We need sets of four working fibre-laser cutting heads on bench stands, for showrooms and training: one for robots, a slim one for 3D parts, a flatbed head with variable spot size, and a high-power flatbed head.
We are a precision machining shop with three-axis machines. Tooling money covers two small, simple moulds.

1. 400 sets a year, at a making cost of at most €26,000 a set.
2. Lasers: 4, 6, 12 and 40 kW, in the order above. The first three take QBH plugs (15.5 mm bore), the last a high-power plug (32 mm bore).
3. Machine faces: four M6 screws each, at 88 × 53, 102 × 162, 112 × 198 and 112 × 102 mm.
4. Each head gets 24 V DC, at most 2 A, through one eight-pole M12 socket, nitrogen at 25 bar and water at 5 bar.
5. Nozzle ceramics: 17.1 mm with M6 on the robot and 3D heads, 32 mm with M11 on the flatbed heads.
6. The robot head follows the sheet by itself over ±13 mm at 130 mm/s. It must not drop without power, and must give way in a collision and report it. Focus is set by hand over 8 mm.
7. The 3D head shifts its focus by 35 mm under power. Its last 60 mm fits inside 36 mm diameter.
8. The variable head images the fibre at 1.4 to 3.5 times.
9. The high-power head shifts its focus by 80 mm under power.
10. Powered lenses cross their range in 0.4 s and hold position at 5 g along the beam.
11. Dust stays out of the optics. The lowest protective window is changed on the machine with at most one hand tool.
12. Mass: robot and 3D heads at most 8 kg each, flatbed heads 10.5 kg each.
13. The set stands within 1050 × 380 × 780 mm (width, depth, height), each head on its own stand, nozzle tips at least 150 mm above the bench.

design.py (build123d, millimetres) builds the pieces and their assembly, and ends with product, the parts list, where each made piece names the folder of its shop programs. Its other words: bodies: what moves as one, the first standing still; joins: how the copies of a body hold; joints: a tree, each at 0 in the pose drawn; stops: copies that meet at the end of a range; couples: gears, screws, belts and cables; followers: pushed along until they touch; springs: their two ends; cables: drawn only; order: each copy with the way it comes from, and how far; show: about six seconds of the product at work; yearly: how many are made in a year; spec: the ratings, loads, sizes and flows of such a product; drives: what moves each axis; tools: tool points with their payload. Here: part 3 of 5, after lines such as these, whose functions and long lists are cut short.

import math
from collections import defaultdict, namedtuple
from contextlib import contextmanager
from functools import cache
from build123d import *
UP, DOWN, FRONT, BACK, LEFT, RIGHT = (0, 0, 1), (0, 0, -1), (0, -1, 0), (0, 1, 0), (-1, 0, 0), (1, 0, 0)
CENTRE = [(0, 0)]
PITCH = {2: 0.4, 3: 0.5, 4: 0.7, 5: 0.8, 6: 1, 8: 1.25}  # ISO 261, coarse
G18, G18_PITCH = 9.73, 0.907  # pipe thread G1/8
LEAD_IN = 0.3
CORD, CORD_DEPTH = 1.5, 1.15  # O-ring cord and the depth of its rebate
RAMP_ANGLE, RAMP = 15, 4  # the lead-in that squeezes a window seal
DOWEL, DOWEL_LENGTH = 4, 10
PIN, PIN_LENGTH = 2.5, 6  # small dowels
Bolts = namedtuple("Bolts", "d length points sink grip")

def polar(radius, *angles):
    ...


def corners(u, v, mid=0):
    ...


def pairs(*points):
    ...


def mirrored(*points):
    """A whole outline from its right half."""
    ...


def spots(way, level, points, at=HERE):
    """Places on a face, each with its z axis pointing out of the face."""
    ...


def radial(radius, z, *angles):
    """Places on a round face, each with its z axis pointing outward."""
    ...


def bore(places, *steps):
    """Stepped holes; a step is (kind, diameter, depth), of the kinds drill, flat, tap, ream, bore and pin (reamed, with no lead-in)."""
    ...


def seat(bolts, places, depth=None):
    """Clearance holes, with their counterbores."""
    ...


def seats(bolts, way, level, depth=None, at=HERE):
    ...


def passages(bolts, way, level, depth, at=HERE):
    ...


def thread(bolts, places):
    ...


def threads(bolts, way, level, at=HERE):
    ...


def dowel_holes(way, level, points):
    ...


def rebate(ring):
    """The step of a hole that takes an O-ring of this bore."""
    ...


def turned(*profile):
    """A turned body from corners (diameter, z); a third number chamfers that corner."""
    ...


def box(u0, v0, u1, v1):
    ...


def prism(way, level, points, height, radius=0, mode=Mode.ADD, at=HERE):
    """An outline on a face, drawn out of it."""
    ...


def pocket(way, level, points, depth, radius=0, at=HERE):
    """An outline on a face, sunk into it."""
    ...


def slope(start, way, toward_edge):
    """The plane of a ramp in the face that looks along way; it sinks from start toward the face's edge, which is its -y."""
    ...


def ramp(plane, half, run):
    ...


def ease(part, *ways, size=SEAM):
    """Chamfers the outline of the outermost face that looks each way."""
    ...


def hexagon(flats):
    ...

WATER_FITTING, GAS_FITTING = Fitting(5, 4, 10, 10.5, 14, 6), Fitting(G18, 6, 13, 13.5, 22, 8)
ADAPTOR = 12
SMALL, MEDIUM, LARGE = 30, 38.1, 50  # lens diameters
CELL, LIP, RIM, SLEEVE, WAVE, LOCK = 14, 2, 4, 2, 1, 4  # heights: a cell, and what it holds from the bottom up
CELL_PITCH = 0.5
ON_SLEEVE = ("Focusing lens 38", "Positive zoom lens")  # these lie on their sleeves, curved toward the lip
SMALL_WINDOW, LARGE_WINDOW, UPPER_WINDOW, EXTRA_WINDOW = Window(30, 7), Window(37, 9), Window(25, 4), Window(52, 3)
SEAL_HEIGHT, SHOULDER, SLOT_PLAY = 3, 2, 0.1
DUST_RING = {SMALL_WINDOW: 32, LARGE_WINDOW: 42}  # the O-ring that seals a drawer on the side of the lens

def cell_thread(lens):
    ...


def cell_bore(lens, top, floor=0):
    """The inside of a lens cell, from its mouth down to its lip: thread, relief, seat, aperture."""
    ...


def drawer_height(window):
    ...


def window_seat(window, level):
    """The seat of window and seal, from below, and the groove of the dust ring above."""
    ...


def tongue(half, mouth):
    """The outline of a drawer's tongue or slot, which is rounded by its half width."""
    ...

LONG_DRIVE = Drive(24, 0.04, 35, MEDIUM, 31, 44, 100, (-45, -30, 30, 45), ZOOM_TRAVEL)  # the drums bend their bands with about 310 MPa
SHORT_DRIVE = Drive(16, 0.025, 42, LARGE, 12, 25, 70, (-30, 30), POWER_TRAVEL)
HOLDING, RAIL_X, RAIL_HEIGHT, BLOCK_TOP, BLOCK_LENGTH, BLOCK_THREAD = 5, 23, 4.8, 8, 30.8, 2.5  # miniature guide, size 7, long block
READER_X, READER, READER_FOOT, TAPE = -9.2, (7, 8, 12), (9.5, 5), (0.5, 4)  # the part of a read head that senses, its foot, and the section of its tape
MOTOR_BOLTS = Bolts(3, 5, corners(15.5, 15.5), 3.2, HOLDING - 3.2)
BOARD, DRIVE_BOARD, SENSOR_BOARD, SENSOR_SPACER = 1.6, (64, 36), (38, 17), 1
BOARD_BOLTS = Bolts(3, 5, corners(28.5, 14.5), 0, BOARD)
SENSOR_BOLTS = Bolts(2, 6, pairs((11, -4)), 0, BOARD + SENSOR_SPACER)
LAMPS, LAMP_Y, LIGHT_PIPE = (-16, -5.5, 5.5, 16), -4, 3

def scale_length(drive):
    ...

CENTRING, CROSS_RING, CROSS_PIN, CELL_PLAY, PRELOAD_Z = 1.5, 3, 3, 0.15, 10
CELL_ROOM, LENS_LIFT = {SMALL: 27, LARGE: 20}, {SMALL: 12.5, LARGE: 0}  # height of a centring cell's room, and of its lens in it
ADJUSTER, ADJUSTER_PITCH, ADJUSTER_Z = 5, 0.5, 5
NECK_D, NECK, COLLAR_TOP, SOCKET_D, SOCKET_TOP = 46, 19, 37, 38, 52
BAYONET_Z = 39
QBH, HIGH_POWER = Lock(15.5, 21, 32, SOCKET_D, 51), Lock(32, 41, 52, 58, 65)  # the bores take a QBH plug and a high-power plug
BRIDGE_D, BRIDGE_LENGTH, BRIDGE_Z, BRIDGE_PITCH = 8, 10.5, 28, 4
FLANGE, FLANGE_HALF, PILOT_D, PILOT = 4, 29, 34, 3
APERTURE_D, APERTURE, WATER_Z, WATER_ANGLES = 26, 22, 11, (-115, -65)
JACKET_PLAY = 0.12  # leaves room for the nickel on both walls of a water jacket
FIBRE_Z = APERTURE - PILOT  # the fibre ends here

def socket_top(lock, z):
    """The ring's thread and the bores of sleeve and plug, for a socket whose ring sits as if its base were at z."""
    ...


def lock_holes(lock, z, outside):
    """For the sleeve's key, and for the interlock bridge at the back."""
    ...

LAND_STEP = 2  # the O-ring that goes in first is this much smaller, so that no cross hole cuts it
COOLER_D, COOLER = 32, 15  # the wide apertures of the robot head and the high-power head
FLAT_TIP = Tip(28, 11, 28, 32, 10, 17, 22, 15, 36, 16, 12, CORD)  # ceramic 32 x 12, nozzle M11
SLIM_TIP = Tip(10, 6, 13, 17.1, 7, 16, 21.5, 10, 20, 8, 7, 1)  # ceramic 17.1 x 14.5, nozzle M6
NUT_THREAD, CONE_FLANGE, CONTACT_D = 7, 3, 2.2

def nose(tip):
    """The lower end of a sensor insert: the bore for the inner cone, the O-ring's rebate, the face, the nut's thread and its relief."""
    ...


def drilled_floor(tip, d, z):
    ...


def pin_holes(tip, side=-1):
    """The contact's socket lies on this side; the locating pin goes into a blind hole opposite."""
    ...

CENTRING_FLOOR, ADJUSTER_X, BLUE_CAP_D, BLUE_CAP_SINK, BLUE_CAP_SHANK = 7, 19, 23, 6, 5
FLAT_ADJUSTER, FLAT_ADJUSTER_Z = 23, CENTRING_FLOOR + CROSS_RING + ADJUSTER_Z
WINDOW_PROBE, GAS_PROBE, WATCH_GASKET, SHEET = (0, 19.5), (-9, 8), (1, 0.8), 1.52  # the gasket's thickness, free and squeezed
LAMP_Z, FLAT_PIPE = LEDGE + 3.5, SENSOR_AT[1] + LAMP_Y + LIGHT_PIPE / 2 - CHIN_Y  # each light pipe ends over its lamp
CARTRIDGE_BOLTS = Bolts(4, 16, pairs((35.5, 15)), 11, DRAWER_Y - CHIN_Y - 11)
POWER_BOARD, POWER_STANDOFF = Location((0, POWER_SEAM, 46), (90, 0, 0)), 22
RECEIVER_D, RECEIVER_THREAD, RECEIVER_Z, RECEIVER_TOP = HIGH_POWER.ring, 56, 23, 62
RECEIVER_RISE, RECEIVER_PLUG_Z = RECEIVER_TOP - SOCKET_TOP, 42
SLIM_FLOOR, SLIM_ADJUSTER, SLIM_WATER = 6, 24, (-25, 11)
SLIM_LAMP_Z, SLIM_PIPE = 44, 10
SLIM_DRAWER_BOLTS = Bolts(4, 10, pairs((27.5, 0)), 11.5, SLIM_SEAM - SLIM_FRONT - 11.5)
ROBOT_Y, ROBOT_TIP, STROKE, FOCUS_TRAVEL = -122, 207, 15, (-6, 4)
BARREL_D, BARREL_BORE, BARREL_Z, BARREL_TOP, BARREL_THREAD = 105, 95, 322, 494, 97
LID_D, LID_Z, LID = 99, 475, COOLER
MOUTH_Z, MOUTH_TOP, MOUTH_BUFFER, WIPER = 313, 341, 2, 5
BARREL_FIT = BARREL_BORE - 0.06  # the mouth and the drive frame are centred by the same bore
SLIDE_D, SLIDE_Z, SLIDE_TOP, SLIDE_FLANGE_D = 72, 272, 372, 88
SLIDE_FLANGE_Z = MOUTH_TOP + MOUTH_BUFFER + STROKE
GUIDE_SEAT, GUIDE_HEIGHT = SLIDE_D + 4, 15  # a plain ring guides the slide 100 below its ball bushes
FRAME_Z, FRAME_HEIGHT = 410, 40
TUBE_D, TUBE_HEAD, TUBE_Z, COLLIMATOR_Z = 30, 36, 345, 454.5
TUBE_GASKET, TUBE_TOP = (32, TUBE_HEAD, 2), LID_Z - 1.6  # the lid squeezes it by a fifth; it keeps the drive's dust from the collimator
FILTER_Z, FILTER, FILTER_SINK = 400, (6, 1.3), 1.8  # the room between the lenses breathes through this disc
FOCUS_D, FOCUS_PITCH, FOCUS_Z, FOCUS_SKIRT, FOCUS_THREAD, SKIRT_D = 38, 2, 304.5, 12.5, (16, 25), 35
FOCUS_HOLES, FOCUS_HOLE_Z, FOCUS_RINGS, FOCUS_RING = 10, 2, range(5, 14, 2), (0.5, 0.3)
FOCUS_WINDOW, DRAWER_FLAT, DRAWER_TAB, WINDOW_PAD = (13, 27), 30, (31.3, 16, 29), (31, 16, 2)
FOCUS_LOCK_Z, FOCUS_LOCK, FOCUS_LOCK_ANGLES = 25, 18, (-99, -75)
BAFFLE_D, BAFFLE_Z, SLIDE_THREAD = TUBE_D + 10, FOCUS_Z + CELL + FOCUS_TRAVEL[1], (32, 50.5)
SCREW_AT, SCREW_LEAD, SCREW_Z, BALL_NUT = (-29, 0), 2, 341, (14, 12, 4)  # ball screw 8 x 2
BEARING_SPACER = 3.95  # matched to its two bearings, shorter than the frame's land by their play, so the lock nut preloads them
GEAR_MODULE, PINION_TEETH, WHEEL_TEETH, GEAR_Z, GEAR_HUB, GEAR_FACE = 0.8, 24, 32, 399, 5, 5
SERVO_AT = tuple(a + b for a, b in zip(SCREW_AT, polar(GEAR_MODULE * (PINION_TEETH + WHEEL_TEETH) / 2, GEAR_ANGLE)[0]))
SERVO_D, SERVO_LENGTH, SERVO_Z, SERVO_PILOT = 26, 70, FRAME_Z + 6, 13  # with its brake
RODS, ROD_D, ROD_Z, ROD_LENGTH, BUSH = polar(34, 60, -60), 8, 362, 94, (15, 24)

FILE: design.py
BUSH_DEPTH = 34  # the rods fill their bushes over the whole stroke
GAS_ANGLE, ROBOT_WATER, PORT_R, PIPE_R, PIPE_D, PIPE_Z = -120, (-60, -30), 38, 28, 4, 347
PIPE_WALL, PIPE_LENGTH = 0.5, LID_Z + 5 - PIPE_Z  # at 25 bar the pipe pushes the slide down with 31 N
PIPE_SEAL, RETAINER, RETAINER_CORNER, RETAINER_HOLE = (8, 3), (22, 9, 1.9), 2, PIPE_D + 0.6
PIPE_AT, WIRE_AT, HOME_AT = polar(PIPE_R, GAS_ANGLE)[0], (0, 28), (30, 0)
ROBOT_INSERT = SLIDE_Z - ROBOT_TIP - SLIM_TIP.face
# The nozzle is centred on the beam: four set screws shift the sensor insert by 1.5 each way, and the clamp nut locks it. Heights are over the nose's face.
CLAMP_NUT, CLAMP_NUT_Z, INSERT_NECK, INSERT_HEAD, INSERT_FLATS, HEAD_Z, HEAD_TOP, HEAD_RING = 48, 20, 27, 44, 40, 26, 32, 34
NOZZLE_SCREWS, NOZZLE_SCREW_Z, NOZZLE_SCREW = range(-75, 270, 90), 28.5, 10
ROBOT_MOUTH, ROBOT_PLENUM, GAS_SLIT, ROBOT_WIRE_R, ROBOT_CROSS_Z = 17, (30, 42), 1, 11.2, ROBOT_INSERT - 6
FLANGE_DOWELS = polar(30, 180, 270)
ROBOT_TONGUE, ROBOT_NECK, ROBOT_RISE, LONG_COLLAR_Z = 19, 44, 22, 8
BAND_Z, BAND_HEIGHT, CLAMP_D, CLAMP_BACK, CLAMP_HALF, CLAMP_SLIT = 380, 57, 110, 66, 47, 7
ACCESS, TUBE_SCREW = (-42, 418), 6  # the set screw that locks the beam tube lies behind this plug
LID_PLUG_AT, LID_PLUG = polar(38.5, 55)[0], (12, 4, 16)  # over a guide rod, for oiling
COUPLING_Z, COUPLING_HEIGHT, COUPLING_HALF, COUPLING_PLATE, COUPLING_FRONT, ROBOT_BACK, ROBOT_HALF = 371, 82, 54, 9, 76, 106, 66
CHEEK, HOOD_FRONT, HOOD_HEIGHT, HOOD_HALF, LOOM_Z = 10.5, 62, 31, 53, 468
CHEEK_OUTLINE, CHEEK_RIM = [(34, 0), (ROBOT_BACK, 0), (ROBOT_BACK, COUPLING_HEIGHT), (HOOD_FRONT, COUPLING_HEIGHT), (34, 49)], 1.5
HOOD_MID = (HOOD_FRONT + ROBOT_BACK) / 2
HOOD_CONTROL = (33, HOOD_MID - 6)
BALLS, BALL_D, CRASH_AT, CRASH_SINK, SWITCH_NUT = [(-38, 8), (38, 8), (0, 67)], 8, (0, 30), 20, 2.5  # the springs' combined pull falls inside the balls' triangle
# In a crash the balls ride up their 90 degree seats. The band has 7 to each cheek, the plate 5 to the body's lip, and each shoulder screw 3.2 all round.
COUPLING_TOP, BALL_SINK, SHOULDER_HOLE = 73, 4.4, 12.5
BALL_Y = CLAMP_BACK + COUPLING_PLATE - BALL_SINK + BALL_D / 2
BALL_SEAT, BALL_SEAT_PLAY, BALL_THROAT = (11, 3.5), 0.2, 4  # hardened; they are glued into the body with the balls in them, so all three bear
BALL_CONE = BALL_Y + BALL_D / math.sqrt(2) - COUPLING_FRONT  # the radius of a seat's mouth
HOME_GAP, CRASH_GAP = 0.4, 0.6  # set by the switches' threads
BREAKAWAY_SPRING, BREAKAWAY_WIRE, SPRING_WASHER = (18, 18.4), 2.8, (6.4, 18, 1.6)  # outside and fitted length; 5 turns, 3 of them working, 23.6 long when free, 300 N when fitted
ROBOT_BOARD, ROBOT_SENSOR = Location((-9.5, HOOD_MID, 0)), Location((33.5, HOOD_MID, 0), (0, 0, 90))
FRAME_BOLTS, FRAME_ANGLES, FRAME_BOLT_Z = Bolts(3, 8, CENTRE, 3.2, 1.85), (-24, 80, 216), 445
VENT = (-24, 372)
LID_BOLTS = Bolts(4, 16, polar(41, 15, 105, 195, 285), 4.4, LID - 4.4)
ROBOT_SOCKET_BOLTS = Bolts(3, 10, polar(25.5, 0, 90, 180, 270), 0, FLANGE)
ROBOT_INSERT_BOLTS = Bolts(3, 16, polar(30, 0, 55, 145, 215, 305), 14, ROBOT_INSERT - CLAMP_NUT_Z - 14)
RETAINER_AT, RETAINER_BOLTS = Location((*PIPE_AT, 0), (0, 0, GAS_ANGLE + 90)), Bolts(3, 8, pairs((7.5, 0)), 0, RETAINER[2])
NUT_BOLTS = Bolts(3, 10, [(SCREW_AT[0] + u, v) for u, v in polar(10.5, 60, 120, 240, 300)], 0, BALL_NUT[2])
SERVO_BOLTS = Bolts(2, 8, [(SERVO_AT[0] + u, SERVO_AT[1] + v) for u, v in polar(9.5, 75, 195, 315)], 2.2, SERVO_Z - FRAME_Z - 2.2)
CLAMP_BOLTS = Bolts(6, 30, [(59, 21), (59, 36)], CLAMP_HALF - 13.5, 10 + CLAMP_SLIT)
COUPLING_BOLTS = Bolts(5, 12, pairs((39, 19), (39, 57)), 5.3, COUPLING_PLATE - 5.3)
SPRING_BOLTS = Bolts(5, 33, pairs((25, 17), (25, 56)), 6, 25)
CHEEK_BOLTS = Bolts(4, 16, [(84, 8), (98, 30), (98, 52), (84, 66)], 4.5, CHEEK - 4.5)
CHEEK_PLATE_BOLTS = Bolts(3, 5, [(41, 5), (41, 46), (101, 5), (101, 76)], 0, SHEET)
CHEEK_TOP_BOLTS = Bolts(4, 6, [(0, 80), (0, 95)], 0, 0)  # they take a clamp for the fibre's cable
HOOD_BOLTS = Bolts(3, 35, pairs((48, 86), (48, 100)), 3.5, HOOD_HEIGHT - 3.5)
ROBOT_LUGS = Bolts(6, 16, pairs((44, 10), (44, 63)), 6.5, ADAPTOR - 6.5)


def make_barrel():
    top, lid, m = BARREL_TOP - BARREL_Z, LID_Z - BARREL_Z, BARREL_THREAD
    with BuildPart() as barrel:
        turned((m, 0, 0.5), (BARREL_D, 0, 0.8), (BARREL_D, top, 0.8), (LID_D + 0.1, top, 0.5), (LID_D + 0.1, lid), (BARREL_BORE, lid, 0.5), (BARREL_BORE, 14), (m + 0.2, 14), (m + 0.2, 12), (m, 12))
        seat(FRAME_BOLTS, radial(BARREL_D / 2, FRAME_BOLT_Z - BARREL_Z, *FRAME_ANGLES))
        bore(radial(BARREL_D / 2, VENT[1] - BARREL_Z, VENT[0]), ("tap", 5, 6.6))
        bore(radial(BARREL_D / 2, ACCESS[1] - BARREL_Z, ACCESS[0]), ("drill", 6, 5.3))
        bore(radial(BARREL_D / 2, LOOM_Z - BARREL_Z, 90), ("drill", 10, 5.5))
    return barrel.part


def make_barrel_mouth():
    seat_z, top, m = BARREL_Z - MOUTH_Z, MOUTH_TOP - MOUTH_Z, BARREL_THREAD
    with BuildPart() as ring:
        turned((SLIDE_D + 8, 0, 0.4), (93, 0), (101, 6), (101, seat_z), (m - 1.5, seat_z), (m - 1.5, seat_z + 2), (m, seat_z + 2), (m, seat_z + 11, 0.6), (BARREL_FIT, seat_z + 11), (BARREL_FIT, top, 0.5),
               (SLIDE_D + 0.6, top, 0.5), (SLIDE_D + 0.6, WIPER + GUIDE_HEIGHT), (GUIDE_SEAT, WIPER + GUIDE_HEIGHT), (GUIDE_SEAT, WIPER, 0.5), (SLIDE_D + 8, WIPER))
    return ring.part


def make_barrel_lid():
    wide, narrow = COOLER_D + JACKET_PLAY, COOLER_D - LAND_STEP + JACKET_PLAY
    with BuildPart() as lid:
        turned((narrow, 0), (LID_D, 0, 0.5), (LID_D, LID, 0.5), (wide, LID, 0.6), (wide, 5.3), (narrow, 4.1))
        bore(radial(LID_D / 2, LID / 2, *ROBOT_WATER), ("tap", 5, 5.5), ("drill", 4.2, (LID_D - COOLER_D) / 2 + 0.5))
        bore(radial(LID_D / 2, LID / 2, GAS_ANGLE), ("tap", 5, 5.5), ("drill", 4.2, LID_D / 2 - PIPE_R + 1))
        bore(spots(UP, LID, polar(PORT_R, GAS_ANGLE, *ROBOT_WATER)), ("tap", 5, 5.3))
        bore(spots(DOWN, 0, [PIPE_AT]), ("ream", PIPE_D + 0.03, 5), ("drill", 3.3, 7))
        bore(spots(DOWN, 0, [SERVO_AT]), ("flat", SERVO_D + 1, SERVO_Z + SERVO_LENGTH + 1 - LID_Z))
        bore(spots(UP, LID, [LID_PLUG_AT]), ("drill", LID_PLUG[0], LID + 0.3))
        seats(LID_BOLTS, UP, LID)
        threads(ROBOT_SOCKET_BOLTS, UP, LID)
    return lid.part


def make_robot_fibre_socket():
    with BuildPart() as socket:
        turned((COOLER_D + 4.1, 0), (58, 0), (58, FLANGE, 0.4), (ROBOT_NECK - 2, FLANGE), (ROBOT_NECK - 2, LONG_COLLAR_Z), (SOCKET_D, LONG_COLLAR_Z), (SOCKET_D, ROBOT_RISE + COLLAR_TOP - 1), *socket_top(QBH, ROBOT_RISE),
               (QBH.bore, ROBOT_RISE + FIBRE_Z), (APERTURE_D + JACKET_PLAY, ROBOT_RISE + FIBRE_Z), (APERTURE_D + JACKET_PLAY, 3, 0.5), (COOLER_D + 4.1, 3))
        seats(ROBOT_SOCKET_BOLTS, UP, FLANGE)
        lock_holes(QBH, ROBOT_RISE, SOCKET_D)
    return socket.part


def make_drive_frame():
    h = FRAME_HEIGHT
    with BuildPart() as frame:
        turned((TUBE_D + 0.05, 0), (BARREL_FIT, 0, 1), (BARREL_FIT, h, 0.5), (TUBE_D + 0.05, h, 0.5))
        bore(spots(UP, h, RODS), ("bore", BUSH[0] + 0.03, BUSH_DEPTH), ("drill", ROD_D + 1, h + 0.3))
        bore(spots(DOWN, 0, [SCREW_AT]), ("bore", 12.99, 5), ("drill", 10.5, 10))
        bore(spots(UP, h, [SCREW_AT]), ("flat", 16.5, h - 14), ("bore", 12.99, h - 9))
        bore(spots(UP, h, [SERVO_AT]), ("flat", SERVO_D + 0.5, h - SERVO_Z + FRAME_Z))
        bore(spots(DOWN, 0, [SERVO_AT]), ("bore", SERVO_PILOT + 0.05, SERVO_Z - FRAME_Z + 0.5))
        bore(spots(UP, h, [PIPE_AT, WIRE_AT]), ("drill", 9, h + 0.3))
        bore(spots(DOWN, 0, [HOME_AT]), ("tap", 5, 12, 0.5), ("drill", 4.5, h + 0.3))
        seats(SERVO_BOLTS, DOWN, 0)
        bore(spots(UP, h, LID_BOLTS.points), ("tap", 4, 7.5))
        thread(FRAME_BOLTS, radial(BARREL_FIT / 2, FRAME_BOLT_Z - FRAME_Z, *FRAME_ANGLES))
        bore(radial(BARREL_FIT / 2, ACCESS[1] - FRAME_Z, ACCESS[0]), ("drill", 4.5, 22), ("tap", 4, 34))
    return frame.part


def make_slide():
    top, flange, slot = SLIDE_TOP - SLIDE_Z, SLIDE_FLANGE_Z - SLIDE_Z, drawer_height(SMALL_WINDOW) + SLOT_PLAY
    floor, (low, ledge), m, relief = FOCUS_Z - FOCUS_SKIRT + FOCUS_TRAVEL[0] - SLIDE_Z, SLIDE_THREAD, FOCUS_D, 1.5 * FOCUS_PITCH
    with BuildPart() as slide:
        turned((25, 0), (SLIDE_D, 0, 0.8), (SLIDE_D, flange), (SLIDE_FLANGE_D, flange, 0.5), (SLIDE_FLANGE_D, top, 0.5), (BAFFLE_D, top, 0.5), (BAFFLE_D, ledge),
               (m, ledge), (m, low), (m + 0.3, low), (m + 0.3, low - relief), (SKIRT_D + 0.05, low - relief, 0.5), (SKIRT_D + 0.05, floor), (25, floor))
        pocket(DOWN, 0, tongue(ROBOT_TONGUE + 0.1, -SLIDE_D), slot, ROBOT_TONGUE, Rot(0, 0, 90))
        pocket(DOWN, 0, box(DRAWER_FLAT, -SLIDE_D / 2, SLIDE_D, SLIDE_D / 2), DRAWER_TAB[2])
        pocket(RIGHT, DRAWER_FLAT, box(-FOCUS_WINDOW[0], floor, *FOCUS_WINDOW), DRAWER_FLAT - 11, 3.3)
        ramp(slope((DRAWER_FLAT - RAMP / 2, 0, slot), DOWN, RIGHT), ROBOT_TONGUE - 2, RAMP / 2)
        bore(radial(SLIDE_D / 2, FOCUS_LOCK_Z, *FOCUS_LOCK_ANGLES), ("tap", 4, 20))
        bore(spots(UP, top, [SCREW_AT]), ("bore", BALL_NUT[0] + 0.05, BALL_NUT[1] + 0.5), ("drill", 10, SLIDE_TOP + STROKE - SCREW_Z + 1))
        bore(spots(UP, top, RODS), ("ream", ROD_D - 0.03, SLIDE_TOP - ROD_Z + 0.3))
        bore(spots(UP, top, [PIPE_AT]), ("bore", *PIPE_SEAL), ("drill", PIPE_D + 1, 46))
        threads(RETAINER_BOLTS, UP, top, RETAINER_AT)
        bore(spots(DOWN, 0, [PIPE_AT]), rebate(7), ("drill", 6, top - 44))
        for way, level in ((UP, top), (DOWN, 0)):
            bore(spots(way, level, [WIRE_AT]), ("drill", 6, top / 2 + 0.5))
        threads(NUT_BOLTS, UP, top)
        thread(ROBOT_INSERT_BOLTS, spots(DOWN, 0, ROBOT_INSERT_BOLTS.points[1:]))
        dowel_holes(DOWN, 0, FLANGE_DOWELS)
    return slide.part


def make_robot_drawer():
    high, (back, half, top) = drawer_height(SMALL_WINDOW), DRAWER_TAB
    with BuildPart() as drawer:
        with BuildSketch():
            with Locations((SLIDE_D / 2, 0)):
                SlotCenterToCenter(SLIDE_D, 2 * ROBOT_TONGUE)
            Circle(SLIDE_D / 2 - 0.1, mode=Mode.INTERSECT)
        extrude(amount=high)
        with BuildSketch(Plane.XY.offset(high)):  # the tab that shuts the focus window
            Circle(SLIDE_D / 2 - 0.1)
            Polygon(*box(back, -half, SLIDE_D, half), align=None, mode=Mode.INTERSECT)
        extrude(amount=top - SLOT_PLAY - high)
        for s in (-1, 1):  # two notches leave a waisted grip for the fingertips
            pocket(DOWN, 0, [(23, s * 4.5), (29, s * 4.5), (33.5, s * 7), (42, s * 7), (42, s * 25), (23, s * 25)], high - 1.5, 3.3)
        window_seat(SMALL_WINDOW, 0)
        thread(ROBOT_INSERT_BOLTS, spots(DOWN, 0, ROBOT_INSERT_BOLTS.points[:1]))
    return drawer.part


def make_seal_retainer():
    length, width, thick = RETAINER
    with BuildPart() as plate:
        prism(UP, 0, box(-length / 2, -width / 2, length / 2, width / 2), thick, RETAINER_CORNER)
        bore(spots(UP, thick, CENTRE), ("drill", RETAINER_HOLE, thick + 0.3))
        seats(RETAINER_BOLTS, UP, thick)
    return plate.part


def make_focus_cell():
    (low, high), (wide, deep), top, d = FOCUS_THREAD, FOCUS_RING, FOCUS_SKIRT + CELL, SKIRT_D
    rings = [p for z in FOCUS_RINGS for p in ((d, z - wide / 2), (d - 2 * deep, z - wide / 2), (d - 2 * deep, z + wide / 2), (d, z + wide / 2))]
    with BuildPart() as cell:
        turned((d, 0, 0.4), *rings, (d, low - 1), (FOCUS_D, low + 0.5), (FOCUS_D, high - 1.5), (d, high), (d, top), *cell_bore(SMALL, top, FOCUS_SKIRT)[:-1], (SMALL - 3, 0))
        bore(radial(d / 2, FOCUS_HOLE_Z, *range(0, 360, 360 // FOCUS_HOLES)), ("drill", 2.1, 2.5))
    return cell.part


def make_beam_tube():
    top, shoulder, cell = TUBE_TOP - TUBE_Z, FRAME_Z + FRAME_HEIGHT - TUBE_Z, COLLIMATOR_Z - TUBE_Z
    with BuildPart() as tube:
        turned((25, 0), (TUBE_D, 0, 1), (TUBE_D, shoulder), (TUBE_HEAD, shoulder), (TUBE_HEAD, top, 0.3), *cell_bore(SMALL, top, cell), (25, cell))
        bore(radial(TUBE_D / 2, FILTER_Z - TUBE_Z, 0), ("flat", FILTER[0] + 0.1, FILTER_SINK), ("drill", 4, 3))
    return tube.part


def make_ball_screw():
    shoulder = GEAR_Z - SCREW_Z
    with BuildPart() as screw:
        turned((0, 0), (8, 0, 0.8), (8, shoulder), (6, shoulder), (6, FRAME_Z + 20 - SCREW_Z, 0.5), (0, FRAME_Z + 20 - SCREW_Z))
    return screw.part


def make_ball_nut():
    d, length, flange = BALL_NUT
    with BuildPart() as nut:
        turned((8, -length), (d, -length, 0.4), (d, 0), (27, 0), (27, flange), (8, flange))
        prism(UP, -length, box(-9, -15, 9, 15), length + flange, mode=Mode.INTERSECT)
        passages(NUT_BOLTS, UP, flange, flange - 0.3, Pos(-SCREW_AT[0], 0))
    return nut.part


def make_thin_nut(d, flats, height):
    with BuildPart() as nut:
        prism(UP, 0, hexagon(flats), height)
        Hole(d / 2)
    return nut.part


def make_servo_motor():
    with BuildPart() as motor:
        turned((3.1, -1.5), (SERVO_PILOT, -1.5), (SERVO_PILOT, 0), (SERVO_D, 0), (SERVO_D, SERVO_LENGTH, 1), (0, SERVO_LENGTH), (0, 30), (3.1, 30))
        bore(spots(DOWN, 0, SERVO_BOLTS.points, Pos(-SERVO_AT[0], -SERVO_AT[1])), ("flat", 2, 5.5))
    return motor.part


GEAR_BACKLASH = 0.06


def tooth_gaps(teeth):
    """Cuts involute teeth, 20 degrees, into the blank; a tooth stands on +x."""
    pitch_r = GEAR_MODULE * teeth / 2
    base, root, tip = pitch_r * math.cos(math.radians(20)), pitch_r - 1.25 * GEAR_MODULE, pitch_r + 1.2 * GEAR_MODULE
    involute = lambda r: math.tan(math.acos(min(base / r, 1))) - math.acos(min(base / r, 1))
    half_gap = lambda r: (math.pi * GEAR_MODULE / 2 + GEAR_BACKLASH) / (2 * pitch_r) - involute(pitch_r) + involute(r)
    radii = [root + (tip - root) * k / 5 for k in range(6)]
    with BuildSketch() as gap:
        with BuildLine():
            flanks = [Spline(*[(r * math.cos(half_gap(r)), s * r * math.sin(half_gap(r))) for r in radii]) for s in (-1, 1)]
            for end in (0, 1):
                Line(flanks[0] @ end, flanks[1] @ end)
        make_face()
    extrude([gap.face().moved(Location((0, 0, GEAR_HUB - 0.5), (0, 0, (k + 0.5) * 360 / teeth))) for k in range(teeth)], amount=GEAR_FACE + 1, dir=UP, mode=Mode.SUBTRACT)


def make_gear(teeth, shaft, hub):
    tip, top = GEAR_MODULE * (teeth + 2), GEAR_HUB + GEAR_FACE
    collar = [(8, top), (8, FRAME_Z - GEAR_Z), (shaft + 0.02, FRAME_Z - GEAR_Z, 0.3)] if teeth == WHEEL_TEETH else [(shaft + 0.02, top, 0.3)]
    with BuildPart() as gear:
        turned((shaft + 0.02, 0), (hub, 0, 0.3), (hub, GEAR_HUB), (tip, GEAR_HUB), (tip, top), *collar)
        tooth_gaps(teeth)
        bore(radial(hub / 2, GEAR_HUB / 2, 180), ("tap", 3, (hub - shaft) / 2 + 1.5 if shaft > 3 else hub + 1.1))
    return gear.part

def make_nozzle_flange():
    top, m, (plenum, roof) = ROBOT_INSERT, CLAMP_NUT, ROBOT_PLENUM
    with BuildPart() as flange:
        turned((m, CLAMP_NUT_Z, 0.5), (m + 4, CLAMP_NUT_Z), (60, 24), (60, 31), (68, 32), (SLIDE_D, 33), (SLIDE_D, top, 0.5), (ROBOT_MOUTH, top, 0.3), (ROBOT_MOUTH, roof), (plenum, roof), (plenum, HEAD_TOP),
               (m + 0.2, HEAD_TOP), (m + 0.2, HEAD_Z + 1), (m, HEAD_Z + 1))
        ramp(slope((SLIDE_D / 2 - RAMP - 1, 0, top), UP, RIGHT), ROBOT_TONGUE - 2, RAMP + 1)
        seats(ROBOT_INSERT_BOLTS, DOWN, CLAMP_NUT_Z)
        bore(radial(30, NOZZLE_SCREW_Z, *NOZZLE_SCREWS), ("tap", 3, 7))
        bore(radial(SLIDE_D / 2, ROBOT_CROSS_Z, GAS_ANGLE, 90), ("tap", 5, 5.5), ("drill", 4.2, (SLIDE_D - plenum) / 2 + 0.5))
        bore(spots(UP, top, [PIPE_AT]), ("drill", 5, 6))
        bore(spots(UP, top, [WIRE_AT]), ("tap", 5, 5.5))
        dowel_holes(UP, top, FLANGE_DOWELS)
    return flange.part


def make_clamp_nut():
    m, hole, low = CLAMP_NUT, INSERT_NECK + 2 * CENTRING, CLAMP_NUT_Z - 3.5
    with BuildPart() as nut:
        turned((hole, low), (hole + 2, low), (m - 1.4, CLAMP_NUT_Z - 0.7), (m, CLAMP_NUT_Z), (m, HEAD_Z, 0.6), (hole, HEAD_Z, 0.3))
        bore(spots(DOWN, low, pairs((19.5, 0))), ("flat", 3.1, 5.5))  # for the pin spanner
    return nut.part


def make_robot_sensor_insert():
    top, groove = HEAD_TOP, HEAD_RING + 2 * CORD
    with BuildPart() as insert:
        turned(*nose(SLIM_TIP), (23, NUT_THREAD + 1.5), (INSERT_NECK, 15), (INSERT_NECK, HEAD_Z), (INSERT_HEAD, HEAD_Z, 0.3), (INSERT_HEAD, top, 0.3), (groove, top), (groove, top - CORD_DEPTH), (28.1, top - CORD_DEPTH),
               (28.1, top - CONE_FLANGE), (24, top - CONE_FLANGE), (24, 15.7), (15, 13), *drilled_floor(SLIM_TIP, 15, 4))
        for angle in NOZZLE_SCREWS:
            pocket(UP, top, box(INSERT_FLATS / 2, -INSERT_HEAD / 2, INSERT_HEAD, INSERT_HEAD / 2), top - HEAD_Z, at=Rot(0, 0, angle))
        pin_holes(SLIM_TIP, 1)
    return insert.part


ROBOT_CONE = (SLIM_TIP, HEAD_TOP, 28, [(8, 7, 0), (11, 9.5, 5.5), (19, 15, 16)])


def make_clamp_band():
    with BuildPart() as band:
        with BuildSketch() as outline:
            Circle(CLAMP_D / 2)
            Polygon(*box(-CLAMP_HALF, 0, CLAMP_HALF, CLAMP_BACK), align=None)
            fillet([v for v in outline.vertices() if 15 < v.Y < 33], 12)
        extrude(amount=BAND_HEIGHT)
        with Locations((0, 0, BAND_HEIGHT / 2)):
            Cylinder(BARREL_D / 2, BAND_HEIGHT, mode=Mode.SUBTRACT)
        pocket(BACK, CLAMP_BACK, box(-CLAMP_SLIT / 2, -5, CLAMP_SLIT / 2, BAND_HEIGHT + 5), 15)
        bore(radial(CLAMP_D / 2, ACCESS[1] - BAND_Z, ACCESS[0]), ("drill", 8, 2.9))
        seats(CLAMP_BOLTS, RIGHT, CLAMP_HALF, CLAMP_HALF - CLAMP_SLIT / 2)
        bore(spots(LEFT, -CLAMP_HALF, CLAMP_BOLTS.points), ("drill", 7, CLAMP_HALF - 19), ("tap", CLAMP_BOLTS.d, CLAMP_HALF - 1.5))
        threads(COUPLING_BOLTS, BACK, CLAMP_BACK, Pos(0, 0, COUPLING_Z - BAND_Z))
    return band.part


def make_loom_grommet():
    gap = HOOD_FRONT - BARREL_D / 2
    with BuildPart() as grommet:
        turned((7, -4.5), (10.3, -4.5, 0.5), (10.3, 0), (13, 0), (13, gap), (7, gap))
    return grommet.part


def make_coupling_plate():
    with BuildPart() as plate:
        prism(BACK, CLAMP_BACK, box(-CLAMP_HALF, 2, CLAMP_HALF, COUPLING_TOP), COUPLING_PLATE, 2)
        seats(COUPLING_BOLTS, BACK, CLAMP_BACK + COUPLING_PLATE)
        bore(spots(BACK, CLAMP_BACK + COUPLING_PLATE, SPRING_BOLTS.points), ("tap", 5, COUPLING_PLATE + 1.6))
        bore(spots(BACK, CLAMP_BACK + COUPLING_PLATE, BALLS), ("bore", BALL_D + 0.04, BALL_SINK))
    return plate.part


def make_ball_seat(stock=0):
    """Its origin is in its mouth. stock: what is left in the cone for grinding."""
    (d, high), mouth = BALL_SEAT, BALL_CONE - stock
    with BuildPart() as cup:
        turned((BALL_THROAT, -high), (d, -high, LEAD_IN), (d, 0), (2 * mouth, 0), (BALL_THROAT, BALL_THROAT / 2 - mouth))
    return cup.part


def make_coupling_body():
    h, spring_seat = COUPLING_HEIGHT, SPRING_BOLTS.sink + SPRING_WASHER[2] + BREAKAWAY_SPRING[1]
    with BuildPart() as body:
        prism(RIGHT, -COUPLING_HALF, [(COUPLING_FRONT, 0), (ROBOT_BACK, 0), (ROBOT_BACK, h), (HOOD_FRONT, h), (HOOD_FRONT, h - 4), (COUPLING_FRONT, h - 4)], 2 * COUPLING_HALF)
        bore(spots(BACK, ROBOT_BACK, SPRING_BOLTS.points), ("flat", BREAKAWAY_SPRING[0] + 6, spring_seat - 2), ("flat", BREAKAWAY_SPRING[0] + 0.5, spring_seat), ("drill", SHOULDER_HOLE, ROBOT_BACK - COUPLING_FRONT + 0.3))
        bore(spots(FRONT, COUPLING_FRONT, BALLS), ("bore", BALL_SEAT[0] + BALL_SEAT_PLAY, BALL_SEAT[1]))
        bore(spots(BACK, ROBOT_BACK, [CRASH_AT]), ("flat", 15, CRASH_SINK), ("tap", 5, ROBOT_BACK - COUPLING_FRONT + 1, 0.5))
        bore(spots(UP, h, [(0, 100)]), ("drill", 6, h - CRASH_AT[1] - 4))
        threads(ROBOT_LUGS, BACK, ROBOT_BACK)
        threads(HOOD_BOLTS, UP, h)
        for way in (LEFT, RIGHT):
            threads(CHEEK_BOLTS, way, way[0] * COUPLING_HALF)
        bore(spots(UP, h, BOARD_BOLTS.points, ROBOT_BOARD), ("tap", 3, 5.5))
        bore(spots(UP, h, SENSOR_BOLTS.points, ROBOT_SENSOR), ("tap", 2, 5))
    return body.part


def make_cheek(way):
    with BuildPart() as cheek:
        prism(way, 0, CHEEK_OUTLINE, CHEEK)
        ease(cheek, way, size=1)
        seats(CHEEK_BOLTS, way, way[0] * CHEEK)
        threads(CHEEK_PLATE_BOLTS, way, way[0] * CHEEK)
        threads(CHEEK_TOP_BOLTS, UP, COUPLING_HEIGHT, Pos(way[0] * CHEEK / 2, 0))
    return cheek.part


def make_cheek_plate():
    with BuildPart() as plate:
        with BuildSketch():
            Polygon(*CHEEK_OUTLINE, align=None)
            offset(amount=-CHEEK_RIM)
        extrude(amount=SHEET)
        passages(CHEEK_PLATE_BOLTS, UP, SHEET, SHEET)
    return plate.part


def make_hood():
    with BuildPart() as hood:
        prism(UP, 0, mirrored((HOOD_HALF - 9, HOOD_FRONT), (HOOD_HALF, HOOD_FRONT + 14), (HOOD_HALF, ROBOT_BACK)), HOOD_HEIGHT, 3)
        ease(hood, UP)
        pocket(DOWN, 0, box(-43.5, HOOD_FRONT + 2, 43.5, ROBOT_BACK - 2), HOOD_HEIGHT - 6, 3.3)
        bore(spots(UP, HOOD_HEIGHT, [HOOD_CONTROL]), ("tap", 16, 9, 1.5))
        bore(spots(FRONT, HOOD_FRONT, [(0, LOOM_Z - COUPLING_Z - COUPLING_HEIGHT)]), ("drill", 10, 2.3))
        seats(HOOD_BOLTS, UP, HOOD_HEIGHT)
    return hood.part


# The hoses above the lid: points over each fitting, and the way in which the end points.
HOSE_TOP = LID_Z + LID + 3
HOSES = {"Gas hose": (GAS_ANGLE, [(-22, -30, 556), (-19, -25, 586), (-3, -17, 608)], (26, 8, 28)),
         "Feed hose": (ROBOT_WATER[0], [(18, -40, 570), (13, -50, 628)], (-3, -5, 24)),
         "Return hose": (ROBOT_WATER[1], [(30, -21, 562), (15, -30, 622)], (-7, -5, 24))}


def make_hose(name):
    angle, points, end = HOSES[name]
    (x, y), = polar(PORT_R, angle)
    start, bend, tip = Vector(x, y, HOSE_TOP), Vector(x, y, HOSE_TOP + 18), Vector(points[-1])
    straight = tip - Vector(end).normalized() * 6
    with BuildPart() as hose:
        with BuildLine() as path:
            Line((0, 0, 0), bend - start)
            Spline(bend - start, *[Vector(p) - start for p in points[:-1]], straight - start, tangents=[UP, end])
            Line(straight - start, tip - start)
        with BuildSketch():
            Circle(WATER_FITTING.hose / 2)
            Circle(WATER_FITTING.hose / 2 - 1, mode=Mode.SUBTRACT)
        sweep(path=path.line)
    return hose.part


def make_hose_coupling():
    with BuildPart() as coupling:
        turned((2.5, -5), (4, -5), (4, 0), (9, 0), (9, 5), (7.5, 5), (7.5, 12), (11, 12), (11, 30, 0.8), (8, 30), (8, 34), (2.5, 34))
        prism(UP, 6, hexagon(10), 5)
    return coupling.part


# ---------------------------------------------------------------- the list of pieces

ALUMINIUM, STAINLESS, BRASS = "aluminium 6061-T6", "stainless steel 303", "brass C360"
CLEAR_ANODISED, BLUE, GREY, POLISHED = "aluminium", "#0b4fa8 anodised aluminium", "#5d6478 anodised aluminium", "stainless steel"


def made(material=ALUMINIUM, finish=CLEAR_ANODISED, **more):
    return {"material": material, "finish": finish, **more}


def bought(name, material, finish, grams, **more):
    return {"bought": name, "material": material, "finish": finish, "grams": grams, **more}


def male(d, pitch, low, high):
    return {"male": True, "d": d, "pitch": pitch, "from": [0, 0, low], "to": [0, 0, high]}


def female(d, pitch, low, high, at=(0, 0)):
    return {"male": False, "d": d, "pitch": pitch, "from": [*at, high], "to": [*at, low]}


def cell_threads(lens, top, floor=0):
    return [female(cell_thread(lens), CELL_PITCH, floor + LIP + RIM + 2.8, top)]


def nose_threads(tip):
    return [male(tip.nut_thread, 1, 0, NUT_THREAD - 0.5)]


def socket_threads(lock, z):
    return [male(lock.thread, 1, z + BAYONET_Z + 0.8, z + SOCKET_TOP - 2)]


def lens(d, focal, grams):
    return bought(f"aspheric lens {d} mm, f {focal} mm, coated fused silica", "glass", "clear", grams)


def window(w, grams):
    return bought(f"protective window {w.d} x {w.thick}, coated fused silica", "glass", "clear", grams)


def standoff(d, height):
    return bought(f"hexagon standoff M{d} x {height}, male and female", "brass", "nickel", round(0.022 * d * d * height / 1.1, 1), threads=[male(d, PITCH[d], -1.5 * d, 0), female(d, PITCH[d], height - min(height - 1, 2.5 * d), height)])


LENS_MOTOR = "NEMA stepper motor 17, 42 x 20, D shaft 5, 0.14 N m, 1 A"
LONG_GUIDE, SHORT_GUIDE = (f"profile rail and carriage miniature 7, long, {d.rail} long, 1.37 kN" for d in (LONG_DRIVE, SHORT_DRIVE))
BLOCK_THREADS = [female(2, PITCH[2], BLOCK_TOP - BLOCK_THREAD, BLOCK_TOP, p) for p in corners(6, 6.5)]
SERVO, BALL_SCREW = "DC servo motor 26 x 70 with encoder and spring-applied brake of 60 mN m, 24 V 20 W, 26 mN m, 6000 rpm", "ball screw and nut 8 x 2, thread 58 long, 1.3 kN"
WATER_PUSH_IN, GAS_PUSH_IN = "push-in fitting M5, 6 mm tube, straight, 30 bar", "push-in fitting G1/8, 8 mm tube, straight, 30 bar"
SHORT_THREAD = [male(5, PITCH[5], -4, 0)]

PIECES = {
    **{name: made() for name in (
        "Stand bar", "Stand plate", "Stand foot", "Stand post", "Long stand arm", "Power stand arm", "Robot stand arm", "Robot adaptor", "Slim adaptor", "Zoom adaptor", "Power adaptor",
        "Long carriage", "Short carriage", "Large drum", "Small drum", "Centring block", "Window block", "Window cartridge", "Zoom housing", "Zoom holding plate", "Zoom side cover", "Zoom front cover",
        "Power housing", "Power holding plate", "Power front cover", "Slim body", "Slim holding plate", "Slim rear cover", "Slim front cover", "Slim centring block",
        "Slim spacer block", "Slim top block", "Slim window block", "Slim side block", "Slim bottom plate", "Coax block", "Drive frame", "Robot drawer", "Hood", "Coupling body",
        "Zoom inner cone", "Power inner cone", "Slim inner cone", "Robot inner cone")},
    **{name: made(finish=GREY) for name in ("Zoom top block", "Power top block", "Bottom plate")},
    **{name: made(finish=BLUE) for name in ("Socket collar", "Long socket collar", "Slim drawer")},
    **{name: made(finish="nickel") for name in ("Clamp band", "Left cheek", "Right cheek", "Cooling ring", "Barrel lid", "Receiver base", "Slim cooling block")},
    **{name: made("copper", "nickel") for name in ("Aperture", "Robot aperture", "Power aperture")},
    **{name: made(BRASS, "brass") for name in ("Gas ring", "Slim gas ring", "Large cross ring", "Small cross ring", "Screw wheel")},
    **{name: made("phenolic laminate", "#8a9a4a plastic") for name in ("Insulator", "Slim insulator")},
    **{name: made(STAINLESS, POLISHED) for name in ("Small lens sleeve", "Medium lens sleeve", "Large lens sleeve", "Pinion", "Coupling plate", "Bayonet sleeve", "Receiver sleeve")},
    **{f"{size} lock ring": made(STAINLESS, POLISHED, threads=[male(cell_thread(d), CELL_PITCH, 0, LOCK)]) for size, d in (("Small", SMALL), ("Medium", MEDIUM), ("Large", LARGE))},
    **{name: made("stainless spring steel 301", POLISHED, flexible=True) for name in ("Long band", "Short band")},
    **{name: made("spring steel", "blackened steel") for name in ("Centring spring", "Breakaway spring")},
    "Medium lens holder": made(threads=cell_threads(MEDIUM, CELL)),
    "Large lens holder": made(threads=cell_threads(LARGE, CELL)),
    **{f"{size} centring cell": made(threads=cell_threads(d, CELL_ROOM[d] - CELL_PLAY, LENS_LIFT[d])) for size, d in (("Small", SMALL), ("Large", LARGE))},
    "Centring cap": made(finish=BLUE, threads=[male(10, 1, -BLUE_CAP_SHANK, -1.5)]),
    "Fibre socket": made(STAINLESS, POLISHED, threads=socket_threads(QBH, 0)),
    "Robot fibre socket": made(STAINLESS, POLISHED, threads=socket_threads(QBH, ROBOT_RISE)),
    "Bayonet ring": made(BRASS, "brass", threads=[female(QBH.thread, 1, 0, SOCKET_TOP - COLLAR_TOP - 4)]),
    "Receiver ring": made(BRASS, "nickel", threads=[female(HIGH_POWER.thread, 1, 0, SOCKET_TOP - COLLAR_TOP - 4)]),
    "Dust cap": made("TPE", "#e6e6e0 plastic"),
    "Receiver cap": made("TPE", "black plastic"),
    "Receiver collar": made(finish=BLUE, threads=[female(RECEIVER_THREAD, 1, 8, RECEIVER_Z)]),
    "Fibre receiver": made(STAINLESS, POLISHED, threads=[male(RECEIVER_THREAD, 1, 9, RECEIVER_Z - 2), *socket_threads(HIGH_POWER, RECEIVER_RISE)]),
    "Flat nozzle": made("copper", "copper", threads=[male(FLAT_TIP.shank, 1, FLAT_TIP.ceramic_z + 1.5, FLAT_TIP.ceramic_z + 5)]),
    "Slim nozzle": made("copper", "copper", threads=[male(SLIM_TIP.shank, 1, SLIM_TIP.ceramic_z + 1.5, SLIM_TIP.ceramic_z + 5)]),
    **{f"{size} nozzle nut": made(STAINLESS, POLISHED, threads=[female(t.nut_thread, 1, t.face - t.nut_z - 0.5, t.face - t.nut_z + NUT_THREAD)]) for size, t in (("Flat", FLAT_TIP), ("Slim", SLIM_TIP))},
    **{f"{head} sensor insert": made(STAINLESS, POLISHED, threads=nose_threads(t)) for head, t in (("Zoom", FLAT_TIP), ("Power", FLAT_TIP), ("Slim", SLIM_TIP), ("Robot", SLIM_TIP))},
    "Nozzle flange": made(STAINLESS, POLISHED, threads=[female(CLAMP_NUT, 1, CLAMP_NUT_Z, HEAD_Z + 1)]),
    "Clamp nut": made(STAINLESS, POLISHED, threads=[male(CLAMP_NUT, 1, CLAMP_NUT_Z, HEAD_Z)]),
    "Barrel": made(finish=BLUE, threads=[female(BARREL_THREAD, 1, 0, 12)]),
    "Barrel mouth": made(threads=[male(BARREL_THREAD, 1, BARREL_Z - MOUTH_Z + 2, BARREL_Z - MOUTH_Z + 11)]),
    "Slide": made(finish="nickel", threads=[female(FOCUS_D, FOCUS_PITCH, *SLIDE_THREAD)]),
    "Focus cell": made(BRASS, "brass", threads=[male(FOCUS_D, FOCUS_PITCH, *FOCUS_THREAD), *cell_threads(SMALL, FOCUS_SKIRT + CELL, FOCUS_SKIRT)]),
    "Beam tube": made(threads=cell_threads(SMALL, TUBE_TOP - TUBE_Z, COLLIMATOR_Z - TUBE_Z)),
    "Baffle tube": made(finish="black anodised aluminium"),
    "Gas pipe": made("stainless steel 304", POLISHED),
    "Seal retainer": made("stainless steel 304", POLISHED),
    "Sensor cover": made("stainless steel 304", POLISHED),
    "Cheek plate": made("stainless steel 304", POLISHED),
    "Focus scale": made("stainless steel 304", POLISHED),
    "Sight pane": made("acrylic", "clear"),
    "Stop sleeve": made("acetal (POM)", "white plastic"),
    "Guide ring": made("acetal (POM)", "white plastic"),
    "Drive board": made("FR4", "green plastic"),
    "Servo board": made("FR4", "green plastic"),
    "Sensor board": made("FR4", "green plastic"),
    "Ball seat": made("stainless steel 440C", "ground steel"),
    "Collimator 30": lens(SMALL, 100, 9), "Focusing lens 30": lens(SMALL, 100, 9), "Focusing lens 38": lens(MEDIUM, 200, 13), "Positive zoom lens": lens(MEDIUM, 58, 17), "Negative zoom lens": lens(MEDIUM, -67, 11),
    "Short collimator 30": lens(SMALL, 75, 8), "Collimator 50": lens(LARGE, 100, 30), "Zoom focusing lens": lens(LARGE, 120, 27), "Power focusing lens": lens(LARGE, 210, 23),
    "Small window": window(SMALL_WINDOW, 11), "Large window": window(LARGE_WINDOW, 21), "Upper window": window(UPPER_WINDOW, 4), "Extra window": window(EXTRA_WINDOW, 14),
    **{f"{size} wave spring": bought(f"wave spring {d} x {d - 3:g}, free height 2", "stainless spring steel", POLISHED, 0.8, flexible=True) for size, d in (("Small", SMALL), ("Medium", MEDIUM), ("Large", LARGE))},
    **{name: bought(f"wave spring {lock.sleeve - 0.5:g} x {lock.mouth + 2:g}, free height 3.5, 60 N", "stainless spring steel", POLISHED, g) for name, lock, g in (("Bayonet spring", QBH, 1.7), ("Receiver spring", HIGH_POWER, 3))},
    "Interlock bridge": bought(f"two joined sprung contacts, gold plated, in an insulating plug {BRIDGE_D} x {BRIDGE_LENGTH}", "PEEK and brass", "black plastic", 0.9),
    **{f"{size} window seal": bought(f"spring-energised face seal {w.d}, PTFE, free height 3.6, 30 bar", "PTFE", "white plastic", 1.5) for size, w in (("Small", SMALL_WINDOW), ("Large", LARGE_WINDOW))},
    **{name: bought(f"O-ring {d} x {CORD}, FKM", "rubber FKM", "black rubber", round(d / 90, 1)) for name, d in (("Side cover seal", 92), ("Power cover seal", 97), ("Slim cover seal", 144), ("Slim front seal", 124),
        ("Zoom front seal", 174), ("Zoom chamber seal", 142), ("Power chamber seal", 97), ("Slim chamber seal", 132))},
    "Notch seal": bought("slit cable seal 10 x 5 x 3, FKM", "rubber FKM", "black rubber", 0.2),
    "Sensor gasket": bought("flat gasket 39 x 26 x 1, FKM", "rubber FKM", "black rubber", 0.8),
    "Tube gasket": bought("flat gasket 32 x 36 x 2, FKM", "rubber FKM", "black rubber", 0.8),
    "Window pad": bought("self-adhesive pad 31 x 16 x 2, closed-cell silicone foam", "foam", "black rubber", 0.3),
    "Filter disc": bought("sintered filter disc 6 x 1.3, 5 um", "stainless steel", POLISHED, 0.2),
    **{name: bought(f"light pipe {LIGHT_PIPE} x {n:g}", "PC", "clear", 0.1) for name, n in (("Angled light pipe", FLAT_PIPE), ("Straight light pipe", SLIM_PIPE))},
    "Lens motor": bought(LENS_MOTOR, "steel and aluminium", "black paint", 145, threads=[female(3, PITCH[3], -4.5, 0, p) for p in MOTOR_BOLTS.points]),
    "Lens motor shaft": bought(LENS_MOTOR, "stainless steel", "ground steel", 4.3),
    "Long rail": bought(LONG_GUIDE, "bearing steel", "ground steel", 22), "Long rail block": bought(LONG_GUIDE, "bearing steel", "ground steel", 15, threads=BLOCK_THREADS),
    "Short rail": bought(SHORT_GUIDE, "bearing steel", "ground steel", 15), "Short rail block": bought(SHORT_GUIDE, "bearing steel", "ground steel", 15, threads=BLOCK_THREADS),
    "Buffer": bought("push-in buffer 4 x 5, FKM", "rubber FKM", "black rubber", 0.2),
    "Read head": bought("magnetic linear encoder read head with index output, 5 V 0.1 W, 1 um", "plastic", "black plastic", 2.5),
    **{f"{size} magnetic scale": bought(f"magnetic scale tape {TAPE[1]} x {scale_length(d):g} with reference mark, self-adhesive", "ferrite on steel", "black plastic", g) for size, d, g in (("Long", LONG_DRIVE, 0.7), ("Short", SHORT_DRIVE, 0.3))},
    "Board standoff": standoff(3, 6), "Tall board standoff": standoff(3, POWER_STANDOFF), "Lid pillar": standoff(4, LID_Z - FRAME_Z - FRAME_HEIGHT),
    "Board spacer": bought("spacer sleeve 2.2 x 4 x 1", "PA6", "white plastic", 0.03),
    **{name: bought(f"fine adjustment screw M5 x 0.5 x {n}, ball end, with locking patch", "stainless steel", POLISHED, 3.3, threads=[male(ADJUSTER, ADJUSTER_PITCH, 2.5, n)]) for name, n in (("Flat adjuster", FLAT_ADJUSTER), ("Slim adjuster", SLIM_ADJUSTER))},
    **{f"{size} ceramic": bought(f"ceramic nozzle holder {t.ceramic} x {t.face - t.ceramic_z}, M{t.shank}", "alumina", "white plastic", g, threads=[female(t.shank, 1, 0, 8)]) for size, t, g in (("Flat", FLAT_TIP, 26), ("Slim", SLIM_TIP, 8))},
    "Elbow": bought("miniature water elbow M5 for 6 mm tube, 10 bar", "pbt", "white plastic", 6.5, threads=SHORT_THREAD),
    "Water fitting": bought(WATER_PUSH_IN, "brass", "nickel", 7, threads=SHORT_THREAD), "Water fitting collar": bought(WATER_PUSH_IN, "pom", "white plastic", 0.3),
    "Gas fitting": bought(GAS_PUSH_IN, "brass", "nickel", 16, threads=[male(G18, G18_PITCH, -GAS_FITTING.shank, 0)]), "Gas fitting collar": bought(GAS_PUSH_IN, "pom", "white plastic", 0.4),
    "Blanking plug": bought("blanking plug for 8 mm push-in fittings", "pbt", "blue plastic", 1.4),
    "Control socket": bought("screw-in socket M12 A with M16 x 1.5 shank, 8 poles, 30 V 2 A", "brass", "nickel", 16, threads=[male(16, 1.5, -8, 0)]),
    "Control socket cap": bought("protective cap for M12 sockets", "TPE", "black rubber", 1.2),
    "BNC socket": bought("BNC panel socket with M6 stud", "brass", "nickel", 7, threads=[male(6, 1, -4, 0)]), "SMA socket": bought("SMA panel socket with M6 stud", "brass", "nickel", 3, threads=[male(6, 1, -4, 0)]),
    "Stray-light sensor": bought("photodiode probe M5, tight to 30 bar, 5 V 0.01 W", "stainless steel", POLISHED, 2, threads=SHORT_THREAD), "Pressure sensor": bought("pressure sensor M5, 2 bar, 5 V 0.02 W", "stainless steel", POLISHED, 2, threads=SHORT_THREAD),
    "Gas pressure sensor": bought("pressure sensor M5, 30 bar, 5 V 0.02 W", "stainless steel", POLISHED, 2, threads=SHORT_THREAD),
    **{name: bought(f"inductive proximity switch M5 x 0.5 x {n}, 1 mm on all metals, 5 V 0.05 W", "stainless steel", POLISHED, 3, threads=[male(5, 0.5, 0, n)]) for name, n in (("Home switch", 32), ("Crash switch", 16))},
    "Gas inlet plug": bought("hose union G1/8 with sealing nut, 30 bar", "brass", "nickel", 11, threads=[male(G18, G18_PITCH, -6, 0)]),
    **{name: bought(f"thumb screw M4 x {b.length}, head 9.5", "stainless steel", POLISHED, 8, threads=[male(4, PITCH[4], -b.length, 0)]) for name, b in (("Long thumb screw", CARTRIDGE_BOLTS), ("Short thumb screw", SLIM_DRAWER_BOLTS))},
    "Ceramic dowel": bought("zirconia dowel pin 4 x 10", "zirconia", "white plastic", 0.7),
    "Receiver plug": bought("sealing plug for the high-power fibre receiver", "TPE", "#123c38 rubber", 10),
    "Servo motor": bought(SERVO, "steel", "bright steel", 175, threads=[female(2, PITCH[2], 0, 5.5, (x - SERVO_AT[0], y - SERVO_AT[1])) for x, y in SERVO_BOLTS.points]), "Servo shaft": bought(SERVO, "steel", "ground steel", 2.6),
    "Ball screw": bought(BALL_SCREW, "bearing steel", "bright steel", 28, threads=[male(6, 0.75, FRAME_Z + 14 - SCREW_Z, FRAME_Z + 20 - SCREW_Z)]), "Ball nut": bought(BALL_SCREW, "bearing steel", "grey steel", 19),
    "Bearing inner ring": {"bought": "BEARING 686"}, "Bearing outer ring": {"bought": "BEARING 686"}, "Lock nut": {"bought": "ISO4035 M6x0.75"}, "Switch nut": {"bought": "ISO4035 M5x0.5"},
    "Ball bush": bought("linear ball bush 8 x 15 x 24", "bearing steel", "bright steel", 14), "Guide rod": bought("hardened and ground shaft 8 h6 x 94", "hardened shaft steel", "ground steel", 37),
    **{name: bought(f"rod seal {size}, FKM", "rubber FKM", "black rubber", g) for name, size, g in (("Slide wiper", "72 x 80 x 5", 7), ("Tube wiper", "30 x 40 x 5", 3), ("Pipe seal", "4 x 8 x 3, 40 bar", 0.3))},
    "Slide buffer": bought("flat rubber ring 76 x 88 x 2, FKM", "rubber FKM", "black rubber", 5),
    "Bearing spacer": bought(f"precision distance ring 6 x 8 x {BEARING_SPACER}, graded in steps of 0.01", "steel", "ground steel", 0.7),
    "Wire seal": bought("cable seal for a 5 mm hole, FKM", "rubber FKM", "black rubber", 0.1), "Loom grommet": bought("cable grommet for a 10 mm hole", "rubber NBR", "black rubber", 1.3),
    "Hood bush": bought("cable bush for a 10 mm hole, 2 long", "rubber NBR", "black rubber", 0.1),
    "Band screw": bought("low-head screw M2 x 3, head 3.5 x 1.2", "stainless steel", POLISHED, 0.13, threads=[male(2, PITCH[2], -3, 0)]),
    "Shoulder screw": bought("shoulder screw 6 x 25, M5 x 8", "stainless steel", POLISHED, 9, threads=[male(5, PITCH[5], -SPRING_BOLTS.length, -SPRING_BOLTS.grip)]),
    "Focus lock screw": bought("set screw M4 x 16 with a nylon tip", "stainless steel", POLISHED, 1.4, threads=[male(4, PITCH[4], 2, FOCUS_LOCK)]),
    "Insulating bush": bought("insulating flanged bush for M4, glass epoxy", "FR4", "#8a9a4a plastic", 0.2),
    "Contact socket": bought("contact socket for a 2.2 mm hole, 4 long, insulated, gas-tight", "brass and PTFE", "white plastic", 0.05),
    "Feed-through": bought("potted feed-through M5 for micro coax, 40 bar", "stainless steel", POLISHED, 0.4, threads=SHORT_THREAD),
    "Vent plug": bought("sintered vent plug M5", "stainless steel", POLISHED, 0.4, threads=SHORT_THREAD),
    "Coupling ball": {"bought": f"BALL {BALL_D}"},
    "Large washer": bought("large flat washer 6.4 x 18 x 1.6", "stainless steel", POLISHED, 2.8),
    "Access plug": bought("hole plug 8", "TPE", "black rubber", 0.2), "Lid plug": bought("hole plug 12", "TPE", "#e6e6e0 plastic", 0.6),
    "Gas hose": bought("polyamide hose 6 x 4, 27 bar", "PA12", "#1668d8 plastic", 3, flexible=True), "Feed hose": bought("polyurethane hose 6 x 4", "TPU", "black plastic", 3, flexible=True), "Return hose": bought("polyurethane hose 6 x 4", "TPU", "black plastic", 3, flexible=True),
    "Water coupling": bought("quick coupling for 6 x 4 hose", "brass", "brass", 17), "Gas coupling": bought("quick coupling for 6 x 4 hose, nickel plated", "brass", "nickel", 17),
    "Stand pad": bought("self-adhesive rubber foot 12 x 4.3", "rubber", "white rubber", 0.6),
    "Card stand": bought("acrylic card stand 120 x 75", "acrylic", "clear", 40), "Card": bought("card 100 x 57", "card", "white paint", 2, prop=True),
}
for name, piece in PIECES.items():
    if "bought" not in piece:
        piece["folder"] = name.lower().replace(" ", "_")


# ---------------------------------------------------------------- where each copy goes, in the order of assembly

places, bodies = defaultdict(list), defaultdict(list, frame=[])
order, joins, joints, stops, couples, followers, springs, drives, tools = ([] for _ in range(9))
bench = [(order, "frame")]


def toward(place, way):
    return [round(c, 5) for c in (place * Pos(way)).position - place.position]


def point(place, *xyz):
    return [round(c, 3) for c in (place * Pos(*xyz or (0, 0, 0))).position]


def put(piece, where, way=UP, travel=220, body=None, together=False, **how):
    """Places copies of a piece, which come in along way (in their own coordinates), and gives their names."""
    steps, names = bench[-1][0], []
    for place in where if isinstance(where, list) else [where]:
        places[piece].append(place)
        names.append(f"{piece}-{len(places[piece])}")
        bodies[body or bench[-1][1]].append(names[-1])
        if together or len(names) > 1 and steps[-1].get("from") == toward(place, way):
            steps[-1]["put"].append(names[-1])
        else:
            steps.append({"put": names[-1:], **(how or {"from": toward(place, way), "travel": travel})})
    return names if isinstance(where, list) else names[0]


@contextmanager
def group(name, way, travel=260, body=None):
    """What is put in here is built aside, and then goes in as one."""
    bench.append(([], body or bench[-1][1]))
    yield
    order.append({"group": name, "steps": bench.pop()[0]})
    bench[-1][0].append({"put": ["@" + name], "from": list(way), "travel": travel})


def standard(name, listed_as, **more):
    PIECES.setdefault(name, {"bought": listed_as, **more})
    return name


def screws(bolts, where, piece=None, **how):
    piece = piece or standard(f"Screw M{bolts.d}x{bolts.length}", f"ISO4762 M{bolts.d}x{bolts.length}", finish=POLISHED)
    return put(piece, [p * Pos(0, 0, -bolts.sink) for p in where], **{"travel": bolts.length + bolts.sink + 5, **how})


def fasten(bolts, way, level, at, **how):
    return screws(bolts, spots(way, level, bolts.points, at), **how)


def set_screws(d, length, where, sunk=0.2):
    return put(standard(f"Set screw M{d}x{length}", f"ISO4026 M{d}x{length}", finish=POLISHED), [p * Pos(0, 0, -sunk) for p in where], travel=length + sunk + 2)


def dowels(way, level, points, at, piece=None):
    piece = piece or standard(f"Dowel {DOWEL}x{DOWEL_LENGTH}", f"ISO2338 {DOWEL}x{DOWEL_LENGTH}")
    return put(piece, [p * Pos(0, 0, -DOWEL_LENGTH / 2) for p in spots(way, level, points, at)], travel=20)


def pins(where, sunk=PIN_LENGTH / 2, **how):
    return put(standard(f"Dowel {PIN}x{PIN_LENGTH}", f"ISO2338 {PIN}x{PIN_LENGTH}"), [p * Pos(0, 0, -sunk) for p in where], **{"travel": 15, **how})


def o_ring(inside, cord=CORD):
    return standard(f"O-ring {inside:g}x{cord:g}", f"ORING {inside:g}x{cord:g}", material="rubber FKM")


def cable_bush(hole, length, place, piece):
    """A rubber bush, flush in the mouth of a hole."""
    name = standard(f"Cable bush {hole:g}x{length:g}", f"cable bush for a {hole:g} mm hole, {length:g} long", material="rubber FKM", finish="black rubber", grams=round(hole * hole * length / 1200, 2))
    join(put(name, place * Pos(0, 0, -length), travel=length + 8), piece, "press")


def seal(inside, way, level, points, at):
    """An O-ring in the rebate of a face."""
    put(o_ring(inside), [p * Pos(0, 0, -CORD_DEPTH / 2) for p in spots(way, level, points, at)], travel=20)


def shaft_seals(d, heights, at):
    """Two O-rings stretched over a shaft into their grooves, the smaller one first."""
    for land, z in zip((d - LAND_STEP, d), heights):
        put(o_ring(land - 2.5), at * Pos(0, 0, z + 1), in_place="opened")


def join(first, second, how):
    joins.extend([name, second, how] for name in (first if isinstance(first, list) else [first]))


def fittings(piece, f, where):
    for place in where:
        name = put(piece, place, travel=20)
        put(piece + " collar", place * Pos(0, 0, f.height), together=True)
        yield name


def load_cell(glass, size, at):
    """Lens, sleeve, wave spring and lock ring, into a cell whose underside is at. A collimator turns its flat side to the fibre."""
    if glass in ON_SLEEVE:
        put(f"{size} lens sleeve", at * Pos(0, 0, LIP), travel=40)
        put(glass, at * Location((0, 0, LIP + SLEEVE + RIM), (180, 0, 0)), DOWN, 40)
    elif "collimator" in glass.lower():
        put(glass, at * Location((0, 0, LIP + RIM), (180, 0, 0)), DOWN, 40)
    else:
        put(glass, at * Pos(0, 0, LIP), travel=40)
    if glass not in (*ON_SLEEVE, "Negative zoom lens"):
        put(f"{size} lens sleeve", at * Pos(0, 0, LIP + RIM), travel=40)
    put(f"{size} wave spring", at * Pos(0, 0, LIP + RIM + SLEEVE), travel=40)
    put(f"{size} lock ring", at * Pos(0, 0, LIP + RIM + SLEEVE + WAVE), travel=40)


def load_drawer(drawer, size, window, at):
    """Window, seal and dust ring, into a drawer whose open face is at, looking down."""
    put(f"{size} window", at * Pos(0, 0, SEAL_HEIGHT), DOWN, 30)
    join(put(f"{size} window seal", at, DOWN, 30), drawer, "press")
    seal(DUST_RING[window], UP, drawer_height(window) + SLOT_PLAY, CENTRE, at)


def drive_board(at, post="Board standoff", height=6, board="Drive board"):
    put(post, spots(UP, 0, BOARD_BOLTS.points, at), travel=20)
    put(board, at * Pos(0, 0, height), travel=40)
    fasten(BOARD_BOLTS, UP, height + BOARD, at)


def sensor_board(at):
    """One board for all heads: the flatbed heads show its four lamps, the slim head one, the robot head none."""
    put("Board spacer", spots(UP, 0, SENSOR_BOLTS.points, at), travel=20)
    put("Sensor board", at * Pos(0, 0, SENSOR_SPACER), travel=40)
    fasten(SENSOR_BOLTS, UP, SENSOR_SPACER + BOARD, at)
